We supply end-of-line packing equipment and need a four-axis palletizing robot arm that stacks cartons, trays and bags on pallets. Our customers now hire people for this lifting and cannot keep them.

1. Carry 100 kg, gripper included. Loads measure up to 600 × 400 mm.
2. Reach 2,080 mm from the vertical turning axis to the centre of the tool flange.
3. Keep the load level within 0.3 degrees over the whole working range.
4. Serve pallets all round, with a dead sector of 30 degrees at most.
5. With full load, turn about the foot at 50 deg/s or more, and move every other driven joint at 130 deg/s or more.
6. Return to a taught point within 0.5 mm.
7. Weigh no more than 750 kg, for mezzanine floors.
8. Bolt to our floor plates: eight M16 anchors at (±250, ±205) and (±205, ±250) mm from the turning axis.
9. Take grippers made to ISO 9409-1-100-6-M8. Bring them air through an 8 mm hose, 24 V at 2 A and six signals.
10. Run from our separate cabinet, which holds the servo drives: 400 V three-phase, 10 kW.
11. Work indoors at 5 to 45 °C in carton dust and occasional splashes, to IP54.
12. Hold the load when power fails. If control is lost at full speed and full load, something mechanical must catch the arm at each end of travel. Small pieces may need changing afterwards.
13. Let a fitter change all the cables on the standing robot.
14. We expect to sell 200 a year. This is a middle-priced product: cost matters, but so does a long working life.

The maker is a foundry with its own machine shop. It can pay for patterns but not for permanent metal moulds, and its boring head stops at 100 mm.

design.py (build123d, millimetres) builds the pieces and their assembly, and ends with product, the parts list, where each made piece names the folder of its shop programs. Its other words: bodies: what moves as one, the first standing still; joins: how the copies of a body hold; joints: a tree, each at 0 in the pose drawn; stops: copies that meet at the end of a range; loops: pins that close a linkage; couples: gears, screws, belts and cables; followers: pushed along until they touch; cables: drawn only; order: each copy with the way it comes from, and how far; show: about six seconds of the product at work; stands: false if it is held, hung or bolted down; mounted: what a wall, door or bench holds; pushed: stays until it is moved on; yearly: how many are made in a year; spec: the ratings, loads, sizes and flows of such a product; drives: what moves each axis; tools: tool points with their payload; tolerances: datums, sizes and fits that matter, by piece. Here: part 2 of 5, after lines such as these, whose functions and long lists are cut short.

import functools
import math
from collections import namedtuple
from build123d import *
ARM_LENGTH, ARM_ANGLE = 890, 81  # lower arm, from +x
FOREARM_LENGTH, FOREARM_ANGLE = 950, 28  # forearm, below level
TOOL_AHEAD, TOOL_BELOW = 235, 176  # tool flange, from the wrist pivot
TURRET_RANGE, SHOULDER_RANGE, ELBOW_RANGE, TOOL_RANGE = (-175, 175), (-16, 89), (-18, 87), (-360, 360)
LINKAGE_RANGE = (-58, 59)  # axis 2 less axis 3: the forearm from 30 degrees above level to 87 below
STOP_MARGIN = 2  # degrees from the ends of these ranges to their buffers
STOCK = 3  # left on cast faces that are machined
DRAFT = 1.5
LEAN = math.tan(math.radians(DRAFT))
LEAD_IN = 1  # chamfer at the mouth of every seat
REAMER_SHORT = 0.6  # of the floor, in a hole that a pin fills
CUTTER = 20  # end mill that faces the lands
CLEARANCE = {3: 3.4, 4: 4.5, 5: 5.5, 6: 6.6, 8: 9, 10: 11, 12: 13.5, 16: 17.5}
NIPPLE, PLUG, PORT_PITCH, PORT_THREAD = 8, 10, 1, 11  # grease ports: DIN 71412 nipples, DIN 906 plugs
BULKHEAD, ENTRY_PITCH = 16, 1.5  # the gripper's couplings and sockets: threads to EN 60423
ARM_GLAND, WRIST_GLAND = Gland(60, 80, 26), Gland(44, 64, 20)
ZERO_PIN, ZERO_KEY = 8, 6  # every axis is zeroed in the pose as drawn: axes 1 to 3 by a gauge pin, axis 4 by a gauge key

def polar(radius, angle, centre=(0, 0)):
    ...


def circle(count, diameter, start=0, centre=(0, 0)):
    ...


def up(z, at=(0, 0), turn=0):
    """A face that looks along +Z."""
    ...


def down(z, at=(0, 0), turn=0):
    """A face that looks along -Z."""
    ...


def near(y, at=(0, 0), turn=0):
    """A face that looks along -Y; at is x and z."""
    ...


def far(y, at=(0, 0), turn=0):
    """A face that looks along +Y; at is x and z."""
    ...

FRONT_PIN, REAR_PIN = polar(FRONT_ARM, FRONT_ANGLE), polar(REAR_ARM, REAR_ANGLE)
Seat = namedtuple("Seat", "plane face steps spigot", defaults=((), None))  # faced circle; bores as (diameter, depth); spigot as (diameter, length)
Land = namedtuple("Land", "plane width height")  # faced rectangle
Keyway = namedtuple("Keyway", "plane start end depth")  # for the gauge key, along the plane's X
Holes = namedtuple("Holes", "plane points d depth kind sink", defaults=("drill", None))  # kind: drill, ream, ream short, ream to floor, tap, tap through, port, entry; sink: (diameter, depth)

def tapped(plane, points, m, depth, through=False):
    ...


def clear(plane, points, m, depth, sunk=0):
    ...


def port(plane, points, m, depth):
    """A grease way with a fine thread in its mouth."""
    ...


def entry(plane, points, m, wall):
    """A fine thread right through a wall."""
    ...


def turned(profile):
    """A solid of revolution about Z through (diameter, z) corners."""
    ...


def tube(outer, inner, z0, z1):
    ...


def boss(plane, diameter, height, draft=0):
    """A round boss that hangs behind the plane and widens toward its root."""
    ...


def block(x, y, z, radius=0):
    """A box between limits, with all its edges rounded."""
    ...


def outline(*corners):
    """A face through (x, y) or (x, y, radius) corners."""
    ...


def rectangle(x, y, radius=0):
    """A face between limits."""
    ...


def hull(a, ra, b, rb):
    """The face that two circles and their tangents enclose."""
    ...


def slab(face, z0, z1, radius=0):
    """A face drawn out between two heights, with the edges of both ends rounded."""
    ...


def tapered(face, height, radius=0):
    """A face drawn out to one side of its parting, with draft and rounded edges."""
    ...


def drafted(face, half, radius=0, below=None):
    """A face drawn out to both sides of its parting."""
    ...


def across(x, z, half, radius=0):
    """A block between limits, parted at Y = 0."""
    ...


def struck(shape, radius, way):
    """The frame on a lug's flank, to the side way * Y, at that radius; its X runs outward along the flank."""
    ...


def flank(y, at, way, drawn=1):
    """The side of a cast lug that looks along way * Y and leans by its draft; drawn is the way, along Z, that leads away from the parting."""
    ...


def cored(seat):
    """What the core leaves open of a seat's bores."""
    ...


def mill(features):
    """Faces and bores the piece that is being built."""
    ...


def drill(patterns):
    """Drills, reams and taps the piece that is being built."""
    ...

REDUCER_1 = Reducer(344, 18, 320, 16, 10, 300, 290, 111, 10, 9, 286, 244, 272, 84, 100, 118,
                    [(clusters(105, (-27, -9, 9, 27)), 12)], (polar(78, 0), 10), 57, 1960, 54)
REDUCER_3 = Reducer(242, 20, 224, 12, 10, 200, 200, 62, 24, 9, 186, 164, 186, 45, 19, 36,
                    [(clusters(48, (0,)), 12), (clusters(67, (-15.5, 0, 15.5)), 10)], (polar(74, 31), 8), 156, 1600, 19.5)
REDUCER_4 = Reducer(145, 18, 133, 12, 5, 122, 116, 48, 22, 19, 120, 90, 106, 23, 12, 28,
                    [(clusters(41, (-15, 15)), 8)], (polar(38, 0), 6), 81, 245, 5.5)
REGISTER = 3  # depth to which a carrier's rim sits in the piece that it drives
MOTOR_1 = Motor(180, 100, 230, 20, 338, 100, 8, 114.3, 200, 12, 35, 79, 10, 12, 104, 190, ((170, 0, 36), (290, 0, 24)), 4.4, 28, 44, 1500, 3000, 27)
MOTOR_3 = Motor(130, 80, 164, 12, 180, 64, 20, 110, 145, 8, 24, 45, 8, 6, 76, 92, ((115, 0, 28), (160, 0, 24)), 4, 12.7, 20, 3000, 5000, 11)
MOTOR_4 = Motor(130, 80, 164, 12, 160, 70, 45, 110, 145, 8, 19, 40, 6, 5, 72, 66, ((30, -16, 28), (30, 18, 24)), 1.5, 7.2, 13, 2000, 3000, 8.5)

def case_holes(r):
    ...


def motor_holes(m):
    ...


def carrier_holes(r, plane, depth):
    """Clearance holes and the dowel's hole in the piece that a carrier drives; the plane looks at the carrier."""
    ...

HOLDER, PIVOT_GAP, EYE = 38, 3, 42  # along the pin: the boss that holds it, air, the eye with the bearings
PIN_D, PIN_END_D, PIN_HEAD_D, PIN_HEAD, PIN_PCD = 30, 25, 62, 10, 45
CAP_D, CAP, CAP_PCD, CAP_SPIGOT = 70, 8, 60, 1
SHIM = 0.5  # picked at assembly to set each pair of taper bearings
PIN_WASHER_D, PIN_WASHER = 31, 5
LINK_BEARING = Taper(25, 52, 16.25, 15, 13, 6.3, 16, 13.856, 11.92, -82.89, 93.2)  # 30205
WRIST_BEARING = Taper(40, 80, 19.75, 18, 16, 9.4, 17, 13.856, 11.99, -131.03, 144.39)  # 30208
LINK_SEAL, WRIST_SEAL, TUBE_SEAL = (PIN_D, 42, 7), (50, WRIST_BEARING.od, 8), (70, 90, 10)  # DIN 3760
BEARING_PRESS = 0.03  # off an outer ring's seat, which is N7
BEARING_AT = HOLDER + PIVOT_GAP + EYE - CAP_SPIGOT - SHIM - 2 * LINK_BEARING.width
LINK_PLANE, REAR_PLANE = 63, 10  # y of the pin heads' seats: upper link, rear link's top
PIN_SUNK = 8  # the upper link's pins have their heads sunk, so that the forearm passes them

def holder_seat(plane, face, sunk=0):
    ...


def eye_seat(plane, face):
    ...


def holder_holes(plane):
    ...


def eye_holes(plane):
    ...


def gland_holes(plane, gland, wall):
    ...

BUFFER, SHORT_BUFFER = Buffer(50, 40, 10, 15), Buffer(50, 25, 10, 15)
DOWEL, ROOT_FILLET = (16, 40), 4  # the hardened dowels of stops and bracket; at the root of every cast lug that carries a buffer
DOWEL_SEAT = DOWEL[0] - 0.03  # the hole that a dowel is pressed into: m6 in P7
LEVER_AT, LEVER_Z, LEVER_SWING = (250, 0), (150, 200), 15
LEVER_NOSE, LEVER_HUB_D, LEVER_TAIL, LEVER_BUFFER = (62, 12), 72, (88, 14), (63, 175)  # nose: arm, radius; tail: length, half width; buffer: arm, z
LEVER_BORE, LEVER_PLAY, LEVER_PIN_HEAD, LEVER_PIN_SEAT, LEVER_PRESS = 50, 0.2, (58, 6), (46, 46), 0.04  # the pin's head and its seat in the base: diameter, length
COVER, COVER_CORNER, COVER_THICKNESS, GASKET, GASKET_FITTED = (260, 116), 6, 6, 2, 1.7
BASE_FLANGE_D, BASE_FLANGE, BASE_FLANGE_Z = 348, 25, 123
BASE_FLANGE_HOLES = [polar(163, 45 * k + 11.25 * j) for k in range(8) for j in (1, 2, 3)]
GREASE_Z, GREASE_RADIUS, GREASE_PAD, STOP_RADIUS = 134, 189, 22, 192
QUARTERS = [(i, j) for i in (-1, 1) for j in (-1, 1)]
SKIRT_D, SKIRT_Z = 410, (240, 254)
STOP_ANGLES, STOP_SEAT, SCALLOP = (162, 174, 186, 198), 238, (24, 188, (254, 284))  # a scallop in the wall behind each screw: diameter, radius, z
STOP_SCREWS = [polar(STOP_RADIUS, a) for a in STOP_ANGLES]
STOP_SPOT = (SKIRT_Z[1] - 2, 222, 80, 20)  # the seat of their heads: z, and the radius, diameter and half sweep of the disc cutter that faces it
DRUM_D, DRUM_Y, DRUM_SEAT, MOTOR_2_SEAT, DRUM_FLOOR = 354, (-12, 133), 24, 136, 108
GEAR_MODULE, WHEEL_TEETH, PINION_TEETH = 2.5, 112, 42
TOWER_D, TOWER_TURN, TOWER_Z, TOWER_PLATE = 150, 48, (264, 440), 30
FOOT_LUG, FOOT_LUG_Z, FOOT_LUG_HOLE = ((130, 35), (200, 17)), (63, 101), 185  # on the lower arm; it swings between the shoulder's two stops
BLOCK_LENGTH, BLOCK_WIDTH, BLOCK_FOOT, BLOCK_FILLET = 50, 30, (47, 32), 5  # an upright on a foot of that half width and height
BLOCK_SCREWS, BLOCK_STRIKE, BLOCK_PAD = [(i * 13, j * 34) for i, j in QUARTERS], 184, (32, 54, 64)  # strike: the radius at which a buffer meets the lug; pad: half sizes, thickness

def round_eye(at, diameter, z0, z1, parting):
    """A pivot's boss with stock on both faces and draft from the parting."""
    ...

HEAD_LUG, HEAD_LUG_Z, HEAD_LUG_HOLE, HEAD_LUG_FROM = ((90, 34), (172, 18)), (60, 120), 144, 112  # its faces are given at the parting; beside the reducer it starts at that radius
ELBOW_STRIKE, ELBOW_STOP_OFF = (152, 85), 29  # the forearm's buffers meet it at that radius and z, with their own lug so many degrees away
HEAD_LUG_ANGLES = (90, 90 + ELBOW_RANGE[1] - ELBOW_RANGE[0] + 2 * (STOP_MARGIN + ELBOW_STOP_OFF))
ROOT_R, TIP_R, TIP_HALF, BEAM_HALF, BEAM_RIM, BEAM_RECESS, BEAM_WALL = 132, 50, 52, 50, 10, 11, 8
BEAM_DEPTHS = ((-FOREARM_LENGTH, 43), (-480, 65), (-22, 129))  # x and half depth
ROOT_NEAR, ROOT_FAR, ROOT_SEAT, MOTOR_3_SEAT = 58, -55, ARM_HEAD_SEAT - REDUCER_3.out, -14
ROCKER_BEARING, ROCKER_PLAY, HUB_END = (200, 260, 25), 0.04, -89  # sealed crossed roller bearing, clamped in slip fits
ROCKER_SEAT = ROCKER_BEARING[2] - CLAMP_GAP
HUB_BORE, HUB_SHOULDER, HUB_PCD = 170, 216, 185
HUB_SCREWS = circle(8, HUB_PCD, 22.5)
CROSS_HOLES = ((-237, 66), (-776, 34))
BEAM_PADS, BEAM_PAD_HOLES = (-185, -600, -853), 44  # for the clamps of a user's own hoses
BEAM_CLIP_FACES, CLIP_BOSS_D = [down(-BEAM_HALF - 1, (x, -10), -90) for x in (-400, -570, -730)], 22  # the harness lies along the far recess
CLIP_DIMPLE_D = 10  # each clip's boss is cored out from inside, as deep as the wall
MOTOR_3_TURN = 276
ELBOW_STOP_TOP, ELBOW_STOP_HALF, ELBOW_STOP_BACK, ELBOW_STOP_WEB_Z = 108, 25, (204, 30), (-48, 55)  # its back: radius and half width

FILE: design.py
ELBOW_STOP_WEB = ((120, 205), (158, 222, 12), (172, 238, 20), (214, 250, 10), (214, 270), (218, 286, 16), (120, 307))  # the web's corners: radius and angle
LINKAGE_WEB = ((120, 250), (215, 267, 16), *ELBOW_STOP_WEB[5:])  # what goes on to the far side
WEB_ROOM = ((ROOT_R - 2, 260), (-26, 22), (-22, 28))  # the web is cored out between its two lugs
ELBOW_STOP = Rot(0, 0, ARM_ANGLE - FOREARM_ANGLE + (sum(HEAD_LUG_ANGLES) + sum(ELBOW_RANGE)) / 2)
ELBOW_STOP_FRAMES = [Rot(0, 0, ARM_ANGLE - FOREARM_ANGLE + angle + end + way * STOP_MARGIN) * struck(HEAD_LUG, ELBOW_STRIKE[0], way) * Pos(0, way * BUFFER.height * (1 + LEAN))
                     for angle, end, way in zip(HEAD_LUG_ANGLES, ELBOW_RANGE[::-1], (1, -1))]
ELBOW_BUFFER_FACES = [Plane(at * flank(0, (0, ELBOW_STRIKE[1]), -way).location) for at, way in zip(ELBOW_STOP_FRAMES, (1, -1))]
ELBOW_STOP_LAND = Land(Plane(ELBOW_STOP * Pos(177, 0, ELBOW_STOP_TOP)), 72, 108)
# A lug on the web's far side swings between the buffers on two ears of the rocker, and keeps both parallelograms off their dead centres.
# Its end carries the clip that grips the harness in line with motor 3's plugs
LINKAGE_LUG_ANGLE, LINKAGE_LUG, LINKAGE_LUG_HALF, LINKAGE_LUG_END, LINKAGE_LUG_ROUND = MOTOR_3_TURN, (153, 205), 26, -112, 32
LINKAGE_BUFFER = (180, -79)  # radius and z
LINKAGE_LAND = Land(down(LINKAGE_LUG_END, polar(LINKAGE_BUFFER[0], LINKAGE_LUG_ANGLE), LINKAGE_LUG_ANGLE - 90), 70, 70)
LUG_CLIP_FACE = Plane(LINKAGE_LAND.plane.location * Pos(-15, 6))
ELBOW_ZERO, ZERO_BOSS_D = polar(HEAD_LUG_HOLE, ARM_ANGLE + 90 - FOREARM_ANGLE), 22  # under the hole in the lower arm's head lug
TIP = (-FOREARM_LENGTH, 0)
TIP_DEPTH = WRIST_SEAL[2] + 1 + WRIST_BEARING.width
FOREARM_NEAR = [
    Seat(up(ROOT_NEAR), 2 * ROOT_R + 4, [(REDUCER_3.od + 2, ROOT_NEAR - ROOT_SEAT), (REDUCER_3.pilot, ROOT_NEAR - ROOT_SEAT + REDUCER_3.back + 2), (MOTOR_3.spigot, ROOT_NEAR - MOTOR_3_SEAT + 4)]),
    Seat(up(ROOT_NEAR, ELBOW_ZERO), ZERO_BOSS_D + 12),
    ELBOW_STOP_LAND,
    Seat(up(TIP_HALF, TIP), 2 * TIP_R + 6, [(WRIST_BEARING.od - BEARING_PRESS, TIP_DEPTH), (WRIST_BEARING.od - 12, 2 * TIP_HALF - TIP_DEPTH + 4)])]
FOREARM_FAR = [
    Seat(down(HUB_END), HUB_SHOULDER + 28, [(HUB_BORE, MOTOR_3_SEAT - HUB_END)], (ROCKER_BEARING[0] - ROCKER_PLAY, ROCKER_SEAT)),
    Seat(down(-TIP_HALF, TIP), 2 * TIP_R + 6, [(WRIST_BEARING.od - BEARING_PRESS, TIP_DEPTH)])]
MOTOR_3_FACE = down(MOTOR_3_SEAT, turn=MOTOR_3_TURN)
ROOT_PORT = Plane(Rot(0, 0, -15) * Plane((ROOT_R + 1, 0, -3), (0, 0, 1), (1, 0, 0)).location)  # greases reducer 3


def beam_back():
    return Edge.make_spline([Vector(p) for p in BEAM_DEPTHS])


def beam_face(inset=0):
    """The face between the beam's back and its mirror image."""
    lower, upper = [Vector(x, inset - h) for x, h in BEAM_DEPTHS], [Vector(x, h - inset) for x, h in BEAM_DEPTHS[::-1]]
    return Face(Wire([Edge.make_spline(lower), Edge.make_line(lower[-1], upper[0]), Edge.make_spline(upper), Edge.make_line(upper[-1], lower[0])]))


def lofted(face, half, radius):
    """A face with free curves, drawn out to both sides of its parting; face(inset) gives its draft."""
    upper = Solid.make_loft([face(LEAN * z).outer_wire().moved(Pos(0, 0, z)) for z in (0, half)], ruled=True)
    upper = upper.fillet(radius, upper.edges().group_by(Axis.Z)[-1])
    return upper.fuse(upper.mirror(Plane.XY))


def clear_of(face, *circles, radius=5):
    """What is left of a face between round bosses, with its corners rounded."""
    left = face.cut(*[Face(Wire.make_circle(r, up(0, at))) for at, r in circles]).faces().sort_by(SortBy.AREA)[-1]
    return left.fillet_2d(radius, [v for v in left.vertices() if any(abs(math.dist((v.X, v.Y), at) - r) < 0.01 and abs(v.Y - at[1]) > 0.01 for at, r in circles)])


def beam_pad(x):
    """The face of a pad on the beam's back; its X runs across the beam."""
    t = (x - BEAM_DEPTHS[0][0]) / (BEAM_DEPTHS[2][0] - BEAM_DEPTHS[0][0])
    along = beam_back() % t
    return Plane(beam_back() @ t, (0, 0, 1), (-along.Y, along.X, 0)).offset(3.5)


FOREARM_HOLES = [
    tapped(up(ROOT_SEAT), case_holes(REDUCER_3), REDUCER_3.m, 24),
    tapped(MOTOR_3_FACE, motor_holes(MOTOR_3), MOTOR_3.m, 19, through=True),
    tapped(down(HUB_END), HUB_SCREWS, 6, 17),
    Holes(up(ROOT_NEAR), [ELBOW_ZERO], ZERO_PIN, 16, "ream"),
    *[tapped(face, [(0, 0)], 6, BEAM_RECESS + 2, through=True) for face in BEAM_CLIP_FACES], tapped(LUG_CLIP_FACE, [(0, 0)], 6, 16),
    *[tapped(face, [(0, 0)], BUFFER.m, BUFFER.stud + 1) for face in ELBOW_BUFFER_FACES],
    port(ROOT_PORT, [(0, 0)], NIPPLE, ROOT_R - MOTOR_3.spigot / 2 + 2),
    Holes(up(BEAM_HALF - BEAM_RECESS), [(-ROOT_R - 26, 0), (TIP[0] + 66, 8)], 8, 2 * (BEAM_HALF - BEAM_RECESS) + 1),  # they hold it for milling
    *[tapped(beam_pad(x), circle(2, BEAM_PAD_HOLES), 5, 15, through=True) for x in BEAM_PADS]]


@functools.cache
def beam_room():
    room = BEAM_HALF - BEAM_RECESS - BEAM_WALL
    hollow = slab(beam_face(BEAM_WALL + 2), -room, room, 5) & block((TIP[0] + TIP_R + 2, -ROOT_R + 30), (-150, 150), (-50, 50))
    return hollow.fuse(*[boss(face.offset(-BEAM_RECESS - 1), CLIP_DIMPLE_D, BEAM_WALL + 1, 15) for face in BEAM_CLIP_FACES])


def web_room():
    return Rot(0, 0, LINKAGE_LUG_ANGLE) * block(*WEB_ROOM, 10)


@functools.cache
def forearm_casting():
    root, shoulder = 2 * ROOT_R + 2, HUB_END + ROCKER_SEAT - STOCK
    journal = ROCKER_BEARING[0] + 2 * STOCK
    with BuildPart() as forearm:
        add(lofted(beam_face, BEAM_HALF, 3))
        recess = lofted(lambda inset: clear_of(beam_face(BEAM_RIM + 1 + inset), ((0, 0), ROOT_R + 3 + inset), (TIP, TIP_R + 3 + inset)), BEAM_RECESS, 4)
        add([recess.moved(Pos(0, 0, way * BEAM_HALF)) for way in (-1, 1)], mode=Mode.SUBTRACT)
        add([boss(face, CLIP_BOSS_D, BEAM_RECESS + 3, 10) for face in BEAM_CLIP_FACES])
        add(beam_room(), mode=Mode.SUBTRACT)
        add(turned([(0, ROOT_NEAR + STOCK), (root - 3, ROOT_NEAR + STOCK), (root, 0), (root - 3, ROOT_FAR + 2), (root - 7, ROOT_FAR), (HUB_SHOULDER + 1, ROOT_FAR),
                    (HUB_SHOULDER, shoulder), (journal + 1.5, shoulder), (journal, HUB_END - STOCK), (0, HUB_END - STOCK)]))
        with BuildPart(mode=Mode.PRIVATE) as blend:  # from the floor of the near recess up to the root's rim
            floor = BEAM_HALF - BEAM_RECESS
            revolve(Plane.XZ * outline((ROOT_R - 6, floor - 2), (ROOT_R + 19, floor - 2), (ROOT_R + 19, floor - 0.5), (ROOT_R + 2, floor + 3, 16), (ROOT_R - 2, ROOT_NEAR - 1), (ROOT_R - 6, ROOT_NEAR - 1)), Axis.Z)
            add(slab(beam_face(BEAM_RIM - 3), 0, ROOT_NEAR), mode=Mode.INTERSECT)
        add([blend.part, round_eye(TIP, 2 * TIP_R, -TIP_HALF, TIP_HALF, 0)])
        add(up(BEAM_HALF - BEAM_RECESS - 2) * tapered(hull(ELBOW_ZERO, ZERO_BOSS_D / 2, [0.88 * v for v in ELBOW_ZERO], ZERO_BOSS_D / 2 + 3), ROOT_NEAR + STOCK - BEAM_HALF + BEAM_RECESS + 2))
        with BuildPart(mode=Mode.PRIVATE) as stops:  # the web with its two lugs
            low, high = ELBOW_STOP_WEB_Z
            add([tapered(outline(*[(*polar(r, a), *rest) for r, a, *rest in web]), z) for web, z in ((ELBOW_STOP_WEB, high), (LINKAGE_WEB, low))])
            corners = [(at * Pos(way * end * ELBOW_STOP_HALF, -way * LEAN * ELBOW_STRIKE[1])).position for at, way in zip(ELBOW_STOP_FRAMES, (1, -1)) for end in (-1, 1)]
            corners[2:2] = [(ELBOW_STOP * Pos(ELBOW_STOP_BACK[0], way * ELBOW_STOP_BACK[1])).position for way in (-1, 1)]
            outer, end = LINKAGE_LUG[1] + 1, LINKAGE_LUG_END - STOCK
            rounded = Plane.XZ * slab(outline((0, 1), (outer, 1), (outer, end, LINKAGE_LUG_ROUND), (0, end)), -50, 50)
            for lug, z in ((tapered(outline(*[(p.X, p.Y, 5) for p in corners]), ELBOW_STOP_TOP + STOCK), high),
                           (Rot(0, 0, LINKAGE_LUG_ANGLE) * (tapered(rectangle(LINKAGE_LUG, (-LINKAGE_LUG_HALF, LINKAGE_LUG_HALF), 9), end - 1) & rounded), low)):
                add(lug)
                fillet(stops.edges(Select.NEW).filter_by_position(Axis.Z, z - 0.1, z + 0.1), ROOT_FILLET)
        add(stops.part)
        add(web_room(), mode=Mode.SUBTRACT)
        for x in BEAM_PADS:
            with BuildPart(mode=Mode.PRIVATE) as pad:
                with BuildSketch():
                    SlotCenterToCenter(BEAM_PAD_HOLES, 24)
                extrude(amount=-8)
                add(Rot(0, 0, 90) * across((-11.5, 11.5), (-10, 0), 40), mode=Mode.INTERSECT)
            add(beam_pad(x) * pad.part)
        with BuildSketch(up(-BEAM_HALF)):
            for x, d in CROSS_HOLES:
                with Locations((x, 0)):
                    Circle(d / 2)
        extrude(amount=2 * BEAM_HALF, mode=Mode.SUBTRACT)
        add([cored(FOREARM_NEAR[0]), cored(FOREARM_NEAR[-1])], mode=Mode.SUBTRACT)
        for seat in FOREARM_FAR:
            d, depth = seat.steps[0]
            add(boss(seat.plane.offset(2 * STOCK), d - 2 * STOCK, depth + STOCK), mode=Mode.SUBTRACT)
    return forearm.part


def make_forearm():
    with BuildPart() as forearm:
        add(forearm_casting())
        mill([*FOREARM_NEAR, *FOREARM_FAR, LINKAGE_LAND])
        drill(FOREARM_HOLES)
    return forearm.part


# ---------------------------------------------------------------- rocker: the elbow at the origin
ROCKER_MIDDLE, ROCKER_HALF, ROCKER_RING_D, ROCKER_BOSS_D, ROCKER_LIP, ROCKER_PCD = -74, 12, 300, 84, 6, 280
ROCKER_WINDOW = [(-76, 75), (-176, 247, 46), (30, 274, 900), (270, 255, 40), (75, 76)]
ROCKER_CAP_SEAT = -REAR_PLANE - HOLDER - PIVOT_GAP - EYE
# The two ears whose buffers the forearm's lug meets: corners along the lug and away from it; thickness to the near and the far side
ROCKER_EAR, ROCKER_EAR_Z = ((120, 0), (206, 0, 4), (206, 36, 6), (60, 66)), (14.5, 20)
EAR_FROM = LINKAGE_LUG_HALF + BUFFER.height + LEAN * LINKAGE_BUFFER[1]
EAR_FRAMES = [up(ROCKER_MIDDLE, turn=FOREARM_ANGLE + LINKAGE_LUG_ANGLE + end + way * STOP_MARGIN).location * Pos(0, way * EAR_FROM) for end, way in zip(LINKAGE_RANGE, (-1, 1))]
EAR_FACES = [Plane(at * flank(-way * LEAN * z, (LINKAGE_BUFFER[0], z), -way, -1).location) for at, way in zip(EAR_FRAMES, (-1, 1)) for z in [LINKAGE_BUFFER[1] - ROCKER_MIDDLE]]
EAR_BACK = Vector(ROCKER_EAR[3]) - Vector(ROCKER_EAR[2][:2])
ROCKER_PORT = Plane(EAR_FRAMES[0] * Pos(ROCKER_EAR[2][0], -ROCKER_EAR[2][1], -2) * Rot(0, 0, -math.degrees(math.atan2(EAR_BACK.Y, EAR_BACK.X))) * Pos(110, 0) * Rot(-90, 0, 0))  # greases the large bearing through the groove in its outer ring
ROCKER_SCREWS = circle(16, ROCKER_PCD)
ROCKER_HOLDING = [ROCKER_SCREWS[k] for k in (2, 8, 11, 14)]  # these go through, to hold it for milling
ROCKER_NEAR = [holder_seat(up(-LINK_PLANE, FRONT_PIN), ROCKER_BOSS_D + 6, PIN_SUNK), Seat(up(ROCKER_CAP_SEAT + EYE, REAR_PIN), ROCKER_BOSS_D + 6)]
ROCKER_FAR = [Seat(down(HUB_END), ROCKER_RING_D + 6, [(ROCKER_BEARING[1] + ROCKER_PLAY, ROCKER_SEAT), (ROCKER_BEARING[1] - 14, ROCKER_BEARING[2] + ROCKER_LIP + 2)]),
              eye_seat(down(ROCKER_CAP_SEAT, REAR_PIN), ROCKER_BOSS_D + 6), Seat(down(-LINK_PLANE - HOLDER, FRONT_PIN), ROCKER_BOSS_D + 6)]
ROCKER_HOLES = [tapped(down(HUB_END), [(x, -y) for x, y in ROCKER_HOLDING], 6, ROCKER_BEARING[2] + ROCKER_LIP + 1, through=True),
                tapped(down(HUB_END), [(x, -y) for x, y in ROCKER_SCREWS if (x, y) not in ROCKER_HOLDING], 6, 17),
                holder_holes(up(-LINK_PLANE, FRONT_PIN)), eye_holes(ROCKER_FAR[1].plane), port(ROCKER_PORT, [(0, 0)], NIPPLE, 36),
                *[tapped(face, [(0, 0)], BUFFER.m, BUFFER.stud + 1) for face in EAR_FACES]]


@functools.cache
def rocker_casting():
    r = ROCKER_BOSS_D / 2 - 1
    with BuildSketch() as plate:
        with BuildLine():
            front, rear = (polar(r, 104, FRONT_PIN), polar(r, 245, FRONT_PIN)), (polar(r, 72, REAR_PIN), polar(r, 270, REAR_PIN))
            ThreePointArc(rear[0], (60, 331), front[0])
            Line(*front)
            ThreePointArc(front[1], (-180, 143), (-118, 30))
            Line((-118, 30), (128, 20))
            ThreePointArc((128, 20), (268, 155), rear[1])
            Line(*rear[::-1])
        make_face()
    with BuildPart() as rocker:
        add(drafted(plate.sketch.face(), ROCKER_HALF, 3))
        window = Solid.extrude_taper(clear_of(outline(*ROCKER_WINDOW), ((0, 0), ROCKER_RING_D / 2 - 2), radius=14), (0, 0, ROCKER_HALF + 1), -DRAFT)
        add([window, window.mirror(Plane.XY)], mode=Mode.SUBTRACT)
    with BuildPart() as casting:
        add(rocker.part.moved(Pos(0, 0, ROCKER_MIDDLE)))
        add(EAR_FRAMES[1] * block((ROCKER_EAR[0][0] - 20, ROCKER_EAR[1][0]), (-EAR_FROM, 6), (-20, 20)), mode=Mode.SUBTRACT)  # room for the rear buffer
        add(round_eye((0, 0), ROCKER_RING_D, HUB_END, HUB_END + ROCKER_BEARING[2] + ROCKER_LIP - STOCK, ROCKER_MIDDLE))
        add([at * drafted(outline(*[(x, way * y, *r) for x, y, *r in ROCKER_EAR]), ROCKER_EAR_Z[0], below=ROCKER_EAR_Z[1]) for at, way in zip(EAR_FRAMES, (-1, 1))])
        add(round_eye(FRONT_PIN, ROCKER_BOSS_D, -LINK_PLANE - HOLDER, PIN_SUNK - LINK_PLANE, ROCKER_MIDDLE))
        add(round_eye(REAR_PIN, ROCKER_BOSS_D, ROCKER_CAP_SEAT, ROCKER_CAP_SEAT + EYE, ROCKER_MIDDLE))
        add([cored(seat) for seat in (ROCKER_NEAR[0], *ROCKER_FAR[:2])], mode=Mode.SUBTRACT)
    return casting.part


def make_rocker():
    with BuildPart() as rocker:
        add(rocker_casting())
        mill(ROCKER_NEAR + ROCKER_FAR)
        drill(ROCKER_HOLES)
    return rocker.part


# ---------------------------------------------------------------- the two links: I sections with zigzag ribs, parted at Z = 0
LinkSection = namedtuple("LinkSection", "half web flange rib_half")
UPPER_SECTION, LINK_RIB = LinkSection(13, 8, 5.5, 11), 5
REAR_SECTION = LinkSection(18, 18, 8, 16)  # the bowed link carries the linkage's stop
UPPER_EYE_D, UPPER_RIBS = 72, (-725, 45, 12)  # the zigzag's first point, step, count of points
UPPER_HALVES, UPPER_TAPER = (29, 22), 330  # half width at the eyes and in the middle; length of each taper
REAR_EYE_D, REAR_BEND, REAR_BEND_R, REAR_HALVES = 66, (262, -207), 160, (26, 36, 21)  # half width at foot, bend and top
REAR_RIBS = [[(52, -1), (90, 1), (106, -1), (176, 1), (190, -1), (256, 1), (326, -1), (368, 1), (432, -1), (470, 1), (536, -1), (572, 1), (686, -1), (716, 1), (790, -1), (808, 1)],
             [(206, 1), (258, -1), (314, 1)]]  # a second row crosses the first in the bend
UPPER_EYES, REAR_EYES = [(0, 0), TIP], [(0, 0), (ARM_LENGTH, 0)]
UPPER_NEAR, UPPER_FAR = [Seat(up(EYE / 2, p), UPPER_EYE_D + 6) for p in UPPER_EYES], [eye_seat(down(-EYE / 2, p), UPPER_EYE_D + 6) for p in UPPER_EYES]
REAR_NEAR = [Seat(up(HOLDER / 2), REAR_EYE_D + 6), holder_seat(up(HOLDER / 2, REAR_EYES[1], -ARM_ANGLE), REAR_EYE_D + 6)]
REAR_FAR = [holder_seat(down(-HOLDER / 2, turn=-ARM_ANGLE), REAR_EYE_D + 6), Seat(down(-HOLDER / 2, REAR_EYES[1]), REAR_EYE_D + 6)]
UPPER_HOLES = [eye_holes(seat.plane) for seat in UPPER_FAR]
# two holes in the web by each eye hold a link for milling
UPPER_TOOLING = Holes(up(UPPER_SECTION.web / 2), [(x, y) for x in (-48, 48 - FOREARM_LENGTH) for y in (-12, 12)], 5, UPPER_SECTION.web + 1)
REAR_TOOLING = Holes(up(REAR_SECTION.web / 2), [(44, -22), (31, -38), (846, -7), (849, -20)], 5, REAR_SECTION.web + 1)
REAR_HOLES = [holder_holes(REAR_NEAR[1].plane), holder_holes(REAR_FAR[0].plane)]


def ribbed(face, size, rows, eyes, eye_d):
    """A link's bar: both sides recessed to the web, with rows of ribs that zigzag between (x, side) points on its flanges."""
    across = lambda x: (face(size.flange - 1.5) & Edge.make_line((x, -300), (x, 100))).bounding_box()
    zigzags = [[(x, across(x).max.Y if way > 0 else across(x).min.Y) for x, way in ribs] for ribs in rows]
    with BuildPart() as bar:
        add(drafted(face(), size.half, 1.5))
        recess = drafted(clear_of(face(size.flange), *[(p, eye_d / 2 + 2) for p in eyes]), size.half - size.web / 2, 2)
        add([recess.moved(Pos(0, 0, way * size.half)) for way in (-1, 1)], mode=Mode.SUBTRACT)
        for a, b in [rib for zigzag in zigzags for rib in zip(zigzag, zigzag[1:])]:
            w, lean = LINK_RIB / 2, 0.4
            section = Plane((*a, 0), (a[1] - b[1], b[0] - a[0], 0), (b[0] - a[0], b[1] - a[1], 0))
            high = size.rib_half
            add(section * slab(outline((w + lean, 0), (w, high), (-w, high), (-w - lean, 0), (-w, -high), (w, -high)), 0, math.dist(a, b)))
    return bar.part


def upper_face(inset=0):
    end, middle = (h - inset for h in UPPER_HALVES)
    edge = [(-FOREARM_LENGTH, end), (UPPER_TAPER - FOREARM_LENGTH, middle), (-UPPER_TAPER, middle), (0, end)]
    return outline(*[(x, -h) for x, h in edge], *edge[::-1])


@functools.cache
def upper_link_casting():
    first, step, count = UPPER_RIBS
    with BuildPart() as link:
        add(ribbed(upper_face, UPPER_SECTION, [[(first + step * k, (-1) ** k) for k in range(count)]], UPPER_EYES, UPPER_EYE_D))
        add([round_eye(p, UPPER_EYE_D, -EYE / 2, EYE / 2, 0) for p in UPPER_EYES])
        add([cored(seat) for seat in UPPER_FAR], mode=Mode.SUBTRACT)
    return link.part


def make_upper_link():
    with BuildPart() as link:
        add(upper_link_casting())
        mill(UPPER_NEAR + UPPER_FAR)
        drill([*UPPER_HOLES, UPPER_TOOLING])
    return link.part


def rear_face(inset=0):
    foot, bend, top = (h - inset for h in REAR_HALVES)
    low, high = (math.degrees(math.atan2(b[1] - a[1], b[0] - a[0])) + 90 for a, b in ((REAR_EYES[0], REAR_BEND), (REAR_BEND, REAR_EYES[1])))
    mitre = bend / math.cos(math.radians(high - low) / 2)
    edge = lambda way: [polar(way * foot, low), (*polar(way * mitre, (low + high) / 2, REAR_BEND), REAR_BEND_R - way * (bend - 20)), polar(way * top, high, REAR_EYES[1])]
    return outline(*edge(-1), *edge(1)[::-1])


@functools.cache
def rear_link_casting():
    with BuildPart() as link:
        add(ribbed(rear_face, REAR_SECTION, REAR_RIBS, REAR_EYES, REAR_EYE_D))
        add([round_eye(p, REAR_EYE_D, -HOLDER / 2, HOLDER / 2, 0) for p in REAR_EYES])
        add([cored(REAR_NEAR[1]), cored(REAR_FAR[0])], mode=Mode.SUBTRACT)
    return link.part


def make_rear_link():
    with BuildPart() as link:
        add(rear_link_casting())
        mill(REAR_NEAR + REAR_FAR)
        drill([*REAR_HOLES, REAR_TOOLING])
    return link.part


# ---------------------------------------------------------------- wrist housing: its pivot at the origin, axes as the product's; parted at Y = 0
CUP, CUP_R, CUP_BORE_R, CUP_WALL, CUP_Z, MOTOR_4_SEAT = (-TOOL_AHEAD, 0), 92, 83.5, 13, (-105, -6), -60  # its bottom and its rim are given at the parting
WRIST_SEAT = -105
FORK_D, FORK_Y, FORK_LAND_D, FORK_LAND = 110, (55, 94), 90, 97
HORN_BOSS_D, HORN_WEB, HORN_RIM_Y, HORN_RIM = 84, 80, 67, 11
HORN_BACK, HORN_ROOT = 100, 25  # y of its far face, and the radius on which the cup's lip sweeps up into its front rim
HORN = [(-286, -30), (-278, 150, 300), (-264, 262), (-200, 280), (-12, 36)]
HORN_FOOT = [(-12, -10), (-140, -10, 30), (-160, -30, 30)]  # the lower edge of its back passes over the gland
WRIST_CAP_D, WRIST_CAP, WRIST_CAP_PCD = 72, 8, 60
WRIST_UNDER = [Seat(down(WRIST_SEAT, CUP), REDUCER_4.od + 11, [(REDUCER_4.pilot, REDUCER_4.back + 2), (MOTOR_4.spigot, MOTOR_4_SEAT - WRIST_SEAT + 4)])]
WRIST_MOTOR_FACE = Seat(up(MOTOR_4_SEAT, CUP), MOTOR_4.corner + 1)
WRIST_NEAR = [Seat(near(-FORK_LAND), FORK_LAND_D + 6, [(WRIST_SEAL[0], FORK_LAND - FORK_Y[0] + 2)]), holder_seat(near(LINK_PLANE, FRONT_PIN), HORN_BOSS_D + 6, PIN_SUNK)]
WRIST_FAR = [Seat(far(FORK_LAND), FORK_LAND_D + 6, [(WRIST_SEAL[0], FORK_LAND - FORK_Y[0] + 2)]), Seat(far(LINK_PLANE + HOLDER, FRONT_PIN), HORN_BOSS_D + 6)]
WRIST_KEYWAY = Keyway(down(CUP_Z[0], CUP), 84, 104, 5)  # in line with the one in the tool flange
# a gland in the far wall grips all four lines; the gripper's air coupling and signal feed-through point down from the floor
WRIST_WINDOW = Seat(far(CUP_R, (-90, -48)), WRIST_GLAND.hole + 2 * LEAD_IN, [(WRIST_GLAND.hole, CUP_WALL + 4)])
WRIST_SERVICES = [Seat(down(CUP_Z[0] + 2, (-126, y)), 26) for y in (26, -26)]
WRIST_GREASE = port(far(CUP_R, (CUP[0] + 8, MOTOR_4_SEAT - 13)), [(0, 0)], NIPPLE, 52)  # it leaves below the reducer, at the tool flange

WRIST_HOLES = [
    tapped(WRIST_UNDER[0].plane, case_holes(REDUCER_4), REDUCER_4.m, 14),
    tapped(WRIST_MOTOR_FACE.plane, motor_holes(MOTOR_4), MOTOR_4.m, 18),
    *[tapped(seat.plane, circle(6, WRIST_CAP_PCD, 20), 5, 14) for seat in (WRIST_NEAR[0], WRIST_FAR[0])],
    holder_holes(near(LINK_PLANE, FRONT_PIN)), WRIST_GREASE,
    gland_holes(WRIST_WINDOW.plane, WRIST_GLAND, CUP_WALL + 2), *[entry(seat.plane, [(0, 0)], BULKHEAD, CUP_WALL) for seat in WRIST_SERVICES],
    Holes(near(HORN_WEB), [(-215, 20), (-165, 85)], 6, HORN_BACK - HORN_WEB + 1),  # they hold it for milling
    Holes(down(CUP_Z[0]), [(-125, -62), (-125, 62)], 6, 15)]  # drains


def wrist_rooms():
    inside, low = CUP_R - CUP_WALL, CUP_Z[0]
    return [block((CUP[0] + 30, 100), (-inside, inside), (MOTOR_4_SEAT - 2, 100), 4), block((CUP[0] + CUP_BORE_R + 6, 100), (-inside + 1, inside - 1), (low + 13, 100), 6),
            block((-104, 100), (-inside + 2, inside - 2), (low - 20, 100), 8), Solid.make_cylinder(CUP_BORE_R, 100, up(MOTOR_4_SEAT - 2, CUP))]


@functools.cache
def wrist_casting():
    low, high = CUP_Z
    profile = outline((CUP[0] - CUP_R - 10, low), (-106, low, 20), polar(FORK_D / 2 - 1, -66), polar(FORK_D / 2 - 1, 125), (-112, high, 90), (CUP[0] - CUP_R - 10, high))
    with BuildPart() as wrist:
        add(slab(hull(CUP, CUP_R, (100, 0), CUP_R), low + 0.5, 60, 4))
        add(Plane.XZ * drafted(profile, CUP_R + 5), mode=Mode.INTERSECT)
        add(wrist_rooms(), mode=Mode.SUBTRACT)
        add(boss(WRIST_MOTOR_FACE.plane.offset(STOCK), MOTOR_4.corner - 2, 8))
        # the horn: a web with a rim along both free edges
        horn = near(HORN_RIM_Y) * tapered(outline(*HORN, *HORN_FOOT), HORN_RIM_Y - HORN_BACK, 3)
        panel = Face(outline((-289, -90), *HORN[1:], (-12, -90)).outer_wire().offset_2d(-HORN_RIM, Kind.INTERSECTION))
        add(horn - Plane.XZ * slab(panel, -HORN_WEB, -HORN_RIM_Y + 10, 4))
        # the cup's lip sweeps up into the front rim
        nose, rim, top = CUP[0] - CUP_R - 10, HORN[0][0] + 1, high + HORN_ROOT + 5
        root = outline((nose, low), (nose, high), (rim, high, HORN_ROOT), (rim, top), (rim + 8, top), (rim + 8, low))
        add(near(0) * tapered(root, -CUP_R) & Pos(*CUP) * tube(2 * CUP_R, 2 * CUP_BORE_R, HORN[0][1], top))
        add(boss(far(LINK_PLANE + HOLDER + STOCK, FRONT_PIN), HORN_BOSS_D - 1, HOLDER + PIN_SUNK + 2 * STOCK, DRAFT))
        for plane in (near, far):
            way = 1 if plane is far else -1
            eye = boss(plane(way * FORK_Y[1]), FORK_D - 2, FORK_Y[1] - FORK_Y[0], DRAFT)
            add(eye.fillet(2.5, eye.edges().filter_by(GeomType.CIRCLE)))
            add(boss(plane(way * (FORK_LAND + STOCK)), FORK_LAND_D, 10, DRAFT))
        add(boss(WRIST_UNDER[0].plane.offset(STOCK), REDUCER_4.od + 5, 8))
        add([cored(seat) for seat in (*WRIST_UNDER, *WRIST_NEAR, WRIST_FAR[0])], mode=Mode.SUBTRACT)
    return wrist.part


def make_wrist_housing():
    with BuildPart() as wrist:
        add(wrist_casting())
        mill([*WRIST_UNDER, WRIST_MOTOR_FACE, *WRIST_NEAR, *WRIST_FAR, WRIST_WINDOW, *WRIST_SERVICES, WRIST_KEYWAY])
        drill(WRIST_HOLES)
    return wrist.part


# ---------------------------------------------------------------- axis 1: flange, cable tube and gears
SLIP, TIGHT = 0.03, 0.02  # off a shaft that slides into a bore; on one that a bearing is pressed onto
PILOT_PLAY, BASE_FLANGE_PLAY = 0.02, 0.3  # off the registers of reducers and motors, which are h6 in H7; off the base flange's rim
TUBE_D, TUBE_BORE, TUBE_LENGTH, TUBE_FLANGE, TUBE_PCD, TUBE_GROOVE = TUBE_SEAL[0], 60, 194, (104, 8), 88, 11
O_RING_LEAD = (TUBE_D + 3, 30)  # the cone under the flange that leads the tube's O-ring in: mouth, angle
CARRIER_1_TURN, GREASE_WAY = 90, 92  # the grease rises at this radius, into the pocket of a crank
LONG_NIPPLE = GREASE_RADIUS - BASE_FLANGE_D / 2 + 8  # it reaches through the base into the flange
BASE_FLANGE_SEAT = Seat(up(BASE_FLANGE), REDUCER_1.rim, [(REDUCER_1.rim, REGISTER), (TUBE_D, BASE_FLANGE + 0.5)])
BASE_FLANGE_DRILLED = [
    *carrier_holes(REDUCER_1, up(BASE_FLANGE - REGISTER, turn=CARRIER_1_TURN), BASE_FLANGE), tapped(down(0), circle(4, TUBE_PCD, 45), 6, 13),
    port(near(-BASE_FLANGE_D / 2, (0, GREASE_Z - BASE_FLANGE_Z)), [(0, 0)], NIPPLE, BASE_FLANGE_D / 2 - GREASE_WAY + 1), Holes(up(BASE_FLANGE - REGISTER), [(0, -GREASE_WAY)], 5, 10)]
TUBE_PROFILE = [(TUBE_FLANGE[0] - 2, -TUBE_FLANGE[1]), (TUBE_FLANGE[0], 1 - TUBE_FLANGE[1]), (TUBE_FLANGE[0], 0), (TUBE_D - SLIP, 0), (TUBE_D - SLIP, TUBE_LENGTH - 3), (TUBE_D - 2, TUBE_LENGTH)]
TUBE_HOLES = [clear(down(-TUBE_FLANGE[1]), circle(4, TUBE_PCD, 45), 6, TUBE_FLANGE[1] + 1)]
GROOVE = (3.4, 2)  # O-ring groove: width, depth
WHEEL_Z, WHEEL_WIDTH, WHEEL_WEB, WHEEL_RIM_D, WHEEL_BORE, WHEEL_PCD = 282, 22, 10, 256, 90, 108
WHEEL_HOLES = [clear(up(WHEEL_WEB), circle(6, WHEEL_PCD), 8, WHEEL_WEB + 1)]
COLLAR = 6  # a motor shaft's shoulder stands this far out of the flange
PINION_Z, PINION_WIDTH, PINION_HUB_D, PINION_RECESS, KEYWAY_DEPTH = 280, 26, 60, (48, 72), 3.3
PINION_LENGTH = TOWER_Z[1] - COLLAR - PINION_Z
BACKLASH = 0.25


def make_base_flange():
    with BuildPart() as flange:
        add(turned([(0, 0), (BASE_FLANGE_D - BASE_FLANGE_PLAY, 0), (BASE_FLANGE_D - BASE_FLANGE_PLAY, BASE_FLANGE), (0, BASE_FLANGE)]))
        mill([BASE_FLANGE_SEAT])
        mouth, angle = O_RING_LEAD
        add(solid_of([(mouth, 0), (TUBE_D, (mouth - TUBE_D) / 2 / math.tan(math.radians(angle)))]), mode=Mode.SUBTRACT)
        drill([clear(up(BASE_FLANGE), BASE_FLANGE_HOLES, 8, BASE_FLANGE + 1), *BASE_FLANGE_DRILLED])
    return flange.part


def make_cable_tube():
    with BuildPart() as part:
        add(turned([*TUBE_PROFILE, (TUBE_BORE + 3, TUBE_LENGTH), (TUBE_BORE, TUBE_LENGTH - 1.5), (TUBE_BORE, 1.5 - TUBE_FLANGE[1]), (TUBE_BORE + 3, -TUBE_FLANGE[1])]))
        add(tube(TUBE_D + 2, TUBE_D - 2 * GROOVE[1], TUBE_GROOVE - GROOVE[0] / 2, TUBE_GROOVE + GROOVE[0] / 2), mode=Mode.SUBTRACT)
        drill(TUBE_HOLES)
    return part.part


def gear_face(teeth):
    """Involute teeth of 20 degrees; a tooth lies on +X."""
    pitch = GEAR_MODULE * teeth / 2
    base, tip, root = pitch * math.cos(math.radians(20)), pitch + GEAR_MODULE, pitch - 1.25 * GEAR_MODULE
    involute = lambda r: math.degrees(math.tan(a := math.acos(min(base / r, 1))) - a)
    half = lambda r: math.degrees((math.pi * GEAR_MODULE - BACKLASH) / 4 / pitch) + involute(pitch) - involute(r)
    edges = []
    for k in range(teeth):
        a, b = 360 * k / teeth, 360 * (k + 1) / teeth
        edges += [Edge.make_three_point_arc(*[polar(r, a - half(r)) for r in (root, pitch, tip)]), Edge.make_line(polar(tip, a - half(tip)), polar(tip, a + half(tip))),
                  Edge.make_three_point_arc(*[polar(r, a + half(r)) for r in (tip, pitch, root)]), Edge.make_line(polar(root, a + half(root)), polar(root, b - half(root)))]
    return Face(Wire(edges))


def make_centre_gear():
    with BuildPart() as gear:
        extrude(gear_face(WHEEL_TEETH), WHEEL_WIDTH, dir=(0, 0, 1))
        add(turned([(0, 0), (WHEEL_BORE + 2, 0), (WHEEL_BORE, 1), (WHEEL_BORE, WHEEL_WEB), (WHEEL_RIM_D - 4, WHEEL_WEB), (WHEEL_RIM_D, WHEEL_WEB + 2), (WHEEL_RIM_D, WHEEL_WIDTH), (0, WHEEL_WIDTH)]), mode=Mode.SUBTRACT)
        drill(WHEEL_HOLES)
    return gear.part


def make_pinion():
    shaft, (recess, deep) = MOTOR_1.shaft, PINION_RECESS
    with BuildPart() as pinion:
        extrude(gear_face(PINION_TEETH), PINION_WIDTH, dir=(0, 0, 1))
        add(turned([(0, PINION_WIDTH), (PINION_HUB_D + 4, PINION_WIDTH), (PINION_HUB_D, PINION_WIDTH + 2), (PINION_HUB_D, PINION_LENGTH - 1), (PINION_HUB_D - 2, PINION_LENGTH), (0, PINION_LENGTH)]))
        add(turned([(0, 0), (recess + 2, 0), (recess, 1), (recess, deep), (shaft, deep), (shaft, PINION_LENGTH - 1), (shaft + 2, PINION_LENGTH), (0, PINION_LENGTH)]), mode=Mode.SUBTRACT)
        add(block((0, shaft / 2 + KEYWAY_DEPTH), (-MOTOR_1.key / 2, MOTOR_1.key / 2), (deep - 1, PINION_LENGTH)), mode=Mode.SUBTRACT)  # DIN 6885
    return pinion.part


# ---------------------------------------------------------------- pivots
PIN_SHOULDER = BEARING_AT + LINK_BEARING.width - LINK_BEARING.inner
PIN_LENGTH = PIN_SHOULDER + 2 * LINK_BEARING.inner - 0.2
PIN_PROFILE = [(PIN_HEAD_D - 3, -PIN_HEAD), (PIN_HEAD_D, 1.5 - PIN_HEAD), (PIN_HEAD_D, 0), (PIN_D - SLIP, 0), (PIN_D - SLIP, PIN_SHOULDER - 1.5), (PIN_D - 1, PIN_SHOULDER),
               (PIN_END_D, PIN_SHOULDER), (PIN_END_D, PIN_LENGTH - 1), (PIN_END_D - 2, PIN_LENGTH)]
PIN_HOLES = [clear(down(-PIN_HEAD), circle(4, PIN_PCD, 45), 6, PIN_HEAD + 1, 6.5), tapped(up(PIN_LENGTH), [(0, 0)], 8, 19)]
CAP_RECESS = (44, 5)
CAP_PROFILE = [(LINK_BEARING.od - 1, -CAP_SPIGOT), (LINK_BEARING.od - 0.1, 0.5 - CAP_SPIGOT), (LINK_BEARING.od - 0.1, 0), (CAP_D, 0), (CAP_D, CAP - 0.5), (CAP_D - 1, CAP)]
CAP_HOLES = [clear(up(CAP), circle(4, CAP_PCD, 45), 4, CAP + 1, 4.4)]
COUNTERSINK = 18  # ISO 10642 M8
WRIST_SHOULDER = FORK_LAND - TIP_HALF + TIP_DEPTH - WRIST_BEARING.width
WRIST_SHAFT_LENGTH, WRIST_CAP_BORE = FORK_LAND + 68, 30
# The near bearing is pressed on and the far one slides; a draw bolt clamps both inner rings on a spacer, whose length sets their preload.
# The shim makes up the fork's width, so that its cheeks are not bent
WRIST_JOURNALS = [(WRIST_BEARING.bore + TIGHT, WRIST_SHOULDER, WRIST_SHOULDER + 20), (WRIST_BEARING.bore - TIGHT, WRIST_SHOULDER + 20, WRIST_SHAFT_LENGTH - 1)]
WRIST_HEAD = [(WRIST_CAP_D - 1, -WRIST_CAP), (WRIST_CAP_D, 0.5 - WRIST_CAP), (WRIST_CAP_D, 0), (WRIST_SEAL[0] - SLIP, 0)]
WRIST_SHAFT_PROFILE = [*WRIST_HEAD, (WRIST_SEAL[0] - SLIP, WRIST_SHOULDER - 1), (WRIST_SEAL[0] - 1, WRIST_SHOULDER),
                       *[(d, z) for d, *ends in WRIST_JOURNALS for z in ends], (WRIST_BEARING.bore - 2, WRIST_SHAFT_LENGTH)]
WRIST_CAP_PROFILE = [*WRIST_HEAD, (WRIST_SEAL[0] - SLIP, WRIST_SHOULDER - SHIM - 1), (WRIST_SEAL[0] - 1, WRIST_SHOULDER - SHIM)]
WRIST_CAP_SOCKET = [(WRIST_BEARING.bore + 2 * SLIP + d, WRIST_SHOULDER - SHIM - z) for d, z in ((0, WRIST_CAP_BORE), (0, 0.6), (1.2, 0))]
WRIST_CAP_HOLES = [clear(down(-WRIST_CAP), circle(6, WRIST_CAP_PCD), 5, WRIST_CAP + 1, 5.2)]
DRAW_BOLT_SEAT, DRAW_BOLT_THREAD = clear(down(-WRIST_CAP), [(0, 0)], 12, WRIST_SHOULDER, 12.5), tapped(up(WRIST_SHAFT_LENGTH), [(0, 0)], 12, 29)
SPACER_BORE, SPACER_ENDS, SPACER_COLLAR = WRIST_BEARING.bore + 0.3, (48, 8), WRIST_BEARING.od - 13  # its collar keeps it in line for the shaft
SPACER_HALF = TIP_HALF - TIP_DEPTH + WRIST_BEARING.width - WRIST_BEARING.inner
SPACER_END = [(SPACER_ENDS[0] - 1, SPACER_HALF), (SPACER_ENDS[0], SPACER_HALF - 0.5), (SPACER_ENDS[0], SPACER_HALF - SPACER_ENDS[1]), (SPACER_COLLAR - 2, SPACER_HALF - SPACER_ENDS[1]), (SPACER_COLLAR, SPACER_HALF - SPACER_ENDS[1] - 1)]
SPACER_MOUTH = [(SPACER_BORE + 2, SPACER_HALF), (SPACER_BORE, SPACER_HALF - 1)]
RING_THICKNESS, HUB_RING, ROCKER_RING = 15, (HUB_SHOULDER, HUB_BORE, HUB_SCREWS), (298, ROCKER_BEARING[1] - 14, ROCKER_SCREWS)


def solid_of(profile):
    return turned([(0, profile[0][1]), *profile, (0, profile[-1][1])])


def make_link_pin():
    with BuildPart() as pin:
        add(solid_of(PIN_PROFILE))
        drill(PIN_HOLES)
    return pin.part


def make_pin_washer():
    with BuildPart() as washer:
        add(turned([(CLEARANCE[8], 0), (PIN_WASHER_D, 0), (PIN_WASHER_D, PIN_WASHER), (COUNTERSINK, PIN_WASHER), (CLEARANCE[8], PIN_WASHER - (COUNTERSINK - CLEARANCE[8]) / 2)]))
    return washer.part


def make_link_cap():
    with BuildPart() as cap:
        add(solid_of(CAP_PROFILE))
        add(boss(up(CAP_RECESS[1] - CAP_SPIGOT), *CAP_RECESS), mode=Mode.SUBTRACT)
        drill(CAP_HOLES)
    return cap.part


def make_wrist_shaft():
    with BuildPart() as shaft:
        add(solid_of(WRIST_SHAFT_PROFILE))
        drill([*WRIST_CAP_HOLES, DRAW_BOLT_THREAD])
    return shaft.part


def make_wrist_cap():
    with BuildPart() as cap:
        add(solid_of(WRIST_CAP_PROFILE))
        add(solid_of(WRIST_CAP_SOCKET), mode=Mode.SUBTRACT)
        drill([*WRIST_CAP_HOLES, DRAW_BOLT_SEAT])
    return cap.part


def make_wrist_spacer():
    with BuildPart() as spacer:
        half = [*SPACER_MOUTH[::-1], *SPACER_END]
        add(turned(half + [(d, -z) for d, z in half[::-1]]))
    return spacer.part


def clamp_ring(outer, inner, holes):
    with BuildPart() as ring:
        with BuildSketch():
            Circle(outer / 2)
            Circle(inner / 2, mode=Mode.SUBTRACT)
            with Locations(*holes):
                Circle(CLEARANCE[6] / 2, mode=Mode.SUBTRACT)
        extrude(amount=RING_THICKNESS)
    return ring.part


def make_hub_ring():
    return clamp_ring(*HUB_RING)


def make_rocker_ring():
    return clamp_ring(*ROCKER_RING)


# ---------------------------------------------------------------- tool flange, to ISO 9409-1-100-6-M8
TOOL_D, TOOL_PCD, TOOL_PILOT, TOOL_RECESS, TOOL_SUNK = 136, 100, (125, 6), (63, 7), 9  # the pilot is h8 and the recess H7: diameter, length
TOOL_THICKNESS = TOOL_BELOW + WRIST_SEAT - REDUCER_4.out + REGISTER
TOOL_PROFILE = [(TOOL_PILOT[0] - 2, 0), (TOOL_PILOT[0], 1), TOOL_PILOT, (TOOL_D - 2, TOOL_PILOT[1]), (TOOL_D, TOOL_PILOT[1] + 1), (TOOL_D, TOOL_THICKNESS - 1), (TOOL_D - 2, TOOL_THICKNESS)]
TOOL_BORES = [[(TOOL_RECESS[0] + 2, 0), (TOOL_RECESS[0], 1), TOOL_RECESS], [(REDUCER_4.rim + 2, TOOL_THICKNESS), (REDUCER_4.rim, TOOL_THICKNESS - 1), (REDUCER_4.rim, TOOL_THICKNESS - REGISTER)]]
TOOL_SUMP, TOOL_DRAIN_Z, TOOL_DRAIN_ANGLE = (24, 11), 16, 60  # under the input gear: diameter, floor; the old grease leaves it by a plug in the rim
TOOL_DRAIN = port(Plane((*polar(TOOL_D / 2, TOOL_DRAIN_ANGLE), TOOL_DRAIN_Z), (0, 0, 1), (*polar(1, TOOL_DRAIN_ANGLE), 0)), [(0, 0)], PLUG, (TOOL_D - TOOL_SUMP[0]) / 2 + 2)
TOOL_KEYWAY = Keyway(up(TOOL_THICKNESS), TOOL_D / 2 - 4, TOOL_D / 2 + 4, 6)
TOOL_HOLES = [clear(down(0), REDUCER_4.screws[0][0], 8, TOOL_THICKNESS, TOOL_SUNK), tapped(down(0), circle(6, TOOL_PCD, 30), 8, 14), Holes(down(0), [(TOOL_PCD / 2, 0)], 8, 9, "ream"),
              carrier_holes(REDUCER_4, up(TOOL_THICKNESS - REGISTER), 0)[-1], TOOL_DRAIN]


def make_tool_flange():
    with BuildPart() as flange:
        add(solid_of(TOOL_PROFILE))
        add([solid_of(bore) for bore in (*TOOL_BORES, [TOOL_SUMP, (TOOL_SUMP[0], TOOL_THICKNESS)])], mode=Mode.SUBTRACT)
        mill([TOOL_KEYWAY])
        drill(TOOL_HOLES)
    return flange.part


# ---------------------------------------------------------------- stops
BLOCK_BUFFER = (0, sum(FOOT_LUG_Z) / 2 + DRUM_Y[0])  # its hole goes through, so that a block fits either end
BLOCK_HEIGHT = BLOCK_BUFFER[1] + BUFFER.d / 2
SHOULDER_STOP_HOLES = [clear(down(0), BLOCK_SCREWS, 12, BLOCK_FOOT[1] + 1), Holes(down(0), [(0, 0)], DOWEL[0], DOWEL[1] / 2 + 1, "ream"),
                       tapped(near(-BLOCK_WIDTH / 2), [BLOCK_BUFFER], BUFFER.m, BLOCK_WIDTH + 1, through=True)]
STOP_RADII, STOP_HALF, STOP_BAR, STOP_LEG = (177, 205), 74, 16, (50, 35)  # leg: from y, depth
STOP_FINGER, STOP_ROOT, STOP_FILLET = (14, 62), 28, 3  # it swings the lever: half width and depth, and half width down to the legs' depth
STOP_DOWEL_SUNK = DOWEL[1] - STOP_SPOT[0] + STOP_SEAT
TURRET_STOP_HOLES = [tapped(down(0), [(-x, y) for x, y in STOP_SCREWS], 10, 23), Holes(down(0), [(STOP_RADIUS, 0)], DOWEL_SEAT, STOP_DOWEL_SUNK - REAMER_SHORT, "ream short")]
LEVER_HEIGHT = LEVER_Z[1] - LEVER_Z[0]
LEVER_HUB = Seat(up(LEVER_HEIGHT), LEVER_BORE, [(LEVER_BORE, LEVER_HEIGHT + 0.5)])
LEVER_PIN_PROFILE = [(LEVER_PIN_HEAD[0] - 2, -LEVER_PIN_HEAD[1]), (LEVER_PIN_HEAD[0], 1 - LEVER_PIN_HEAD[1]), (LEVER_PIN_HEAD[0], 0), (LEVER_BORE - LEVER_PLAY, 0),
                     *[(d, LEVER_HEIGHT + LEVER_PLAY + z) for d, z in ((LEVER_BORE - LEVER_PLAY, 0), (LEVER_PIN_SEAT[0] + LEVER_PRESS + 1.6, 0), (LEVER_PIN_SEAT[0] + LEVER_PRESS, 0.8),
                                                                       (LEVER_PIN_SEAT[0] + LEVER_PRESS, LEVER_PIN_SEAT[1] - 3), (LEVER_PIN_SEAT[0] - 1, LEVER_PIN_SEAT[1] - 1))]]


def make_shoulder_stop():
    (toe, foot), half = BLOCK_FOOT, BLOCK_WIDTH / 2
    flank_ = [(toe, 0), (toe, foot), (half, foot, BLOCK_FILLET), (half, BLOCK_HEIGHT)]
    with BuildPart() as stop:
        with BuildSketch(Plane.YZ):
            add(outline(*flank_, *[(-y, *rest) for y, *rest in flank_[::-1]]))
        extrude(amount=BLOCK_LENGTH / 2, both=True)
        drill(SHOULDER_STOP_HOLES)
    return stop.part


def stop_face():
    with BuildSketch() as sketch:
        Circle(STOP_RADII[1])
        Circle(STOP_RADII[0], mode=Mode.SUBTRACT)
        with Locations((STOP_RADIUS, 0)):
            Rectangle(100, 2 * STOP_HALF, mode=Mode.INTERSECT)
    return sketch.sketch.face()


def make_turret_stop():
    """Drawn upside down: z = 0 lies against the turret."""
    (finger, height), (leg, leg_height) = STOP_FINGER, STOP_LEG
    gap = [(finger, height + 1), (finger, leg_height, STOP_FILLET), (STOP_ROOT, leg_height), (STOP_ROOT, STOP_BAR, STOP_FILLET), (leg, STOP_BAR, STOP_FILLET), (leg, leg_height), (100, leg_height), (100, height + 1)]
    with BuildPart() as stop:
        extrude(stop_face(), height, dir=(0, 0, 1))
        with BuildSketch(Plane.YZ):
            add([outline(*[(way * y, *rest) for y, *rest in gap]) for way in (-1, 1)])
        extrude(amount=SKIRT_D, mode=Mode.SUBTRACT)
        drill(TURRET_STOP_HOLES)
    return stop.part


def lever_face():
    (arm, nose), (length, half) = LEVER_NOSE, LEVER_TAIL
    with BuildSketch() as sketch:
        Circle(LEVER_HUB_D / 2)
        add([hull((0, 0), nose + 2, (-arm, 0), nose), rectangle((0, length), (-half, half), 3)])
        fillet([v for v in sketch.vertices() if abs(math.hypot(v.X, v.Y) - LEVER_HUB_D / 2) < 0.01 and 1 < abs(v.Y) < half + 1], CUTTER / 2 + 0.5)
    return sketch.sketch.face()


def make_stop_lever():
    with BuildPart() as lever:
        extrude(lever_face(), LEVER_HEIGHT, dir=(0, 0, 1))
        mill([LEVER_HUB])
    return lever.part


def make_lever_pin():
    with BuildPart() as pin:
        add(solid_of(LEVER_PIN_PROFILE))
    return pin.part


# ---------------------------------------------------------------- covers and the battery board
POWER_SOCKET, POWER_CUTOUT, POWER_FLANGE = (-40, 0), (112, 36), (140, 44)  # heavy-duty connector, size 24 B
SIGNAL_SOCKET, SIGNAL_CUTOUT, SIGNAL_FLANGE = (76, 0), 48, 57  # MIL-DTL-5015 box socket, shell 32
POWER_HOLES, SIGNAL_HOLES = [(i * 65, j * 16) for i, j in QUARTERS], [(i * 22.25, j * 22.25) for i, j in QUARTERS]
EARTH_STUD, EARTH_WASHER = (8, -33), (11, 6.4, 0.7)
PLATE_SERVICES, BULKHEAD_TAIL = [(-76, -33), (-50, -33)], 20  # the gripper's air coupling and socket
GRIPPER_PLUG = (12, 9, 19, 24)  # an angled M12 plug: its thread and that thread's length, the height and the reach of its outlet
GLAND_SPIGOT, GLAND_FLANGE, GLAND_DOME = 8, 6, 20
# The harness is made up on the connector plate, and gripped on a bracket that comes out with it: foot on the plate, width, height, length, holes
HANGER_AT, HANGER_WIDTH, HANGER_HEIGHT, HANGER_LENGTH, HANGER_SCREWS, HANGER_CLIP = (39, -39), 24, 76, 118, (29, 65), 108
CLIP_BORES, CLIP_REACH, CLIP_TAB = {"Base": 38, "Tower": 30, "Arm": ARM_GLAND.bore, "Forearm": WRIST_GLAND.bore}, 8.5, 2  # DIN 3016
# The ten lines of the harness: diameter, and place in the bundle as it rises through axis 1. In the tube and its seal they stand further apart
Lead = namedtuple("Lead", "d lane")
LEADS = P1, P2, P3, P4, E1, E2, E3, E4, AIR, SIGNALS = [Lead(d, lane) for d, *lane in (
    (14, 9.4, 7.4), (16, -5.5, 9.4), (12, -4.6, -12), (10, 6.4, -12.4), (7, -15, 2), (7, -13, -5), (7, 0.7, -2.9), (7, 15.3, -1.5), (8, 8.1, -3.5), (7, -6.3, -2))]
SPREAD, DECK_SEAL_Z, DECK_SEAL_PRESS = 1.6, (319, 331), 3  # the oversize closes its slits round the cables
shifted = lambda points, by: [(x + by[0], y + by[1]) for x, y in points]
PLATE_HOLES = [tapped(up(COVER_THICKNESS), shifted(POWER_HOLES, POWER_SOCKET) + shifted(SIGNAL_HOLES, SIGNAL_SOCKET), 4, COVER_THICKNESS + 1, through=True),
               tapped(up(COVER_THICKNESS), [EARTH_STUD, *shifted([(0, z) for z in HANGER_SCREWS], HANGER_AT)], 6, COVER_THICKNESS + 1, through=True), entry(up(COVER_THICKNESS), PLATE_SERVICES, BULKHEAD, COVER_THICKNESS)]
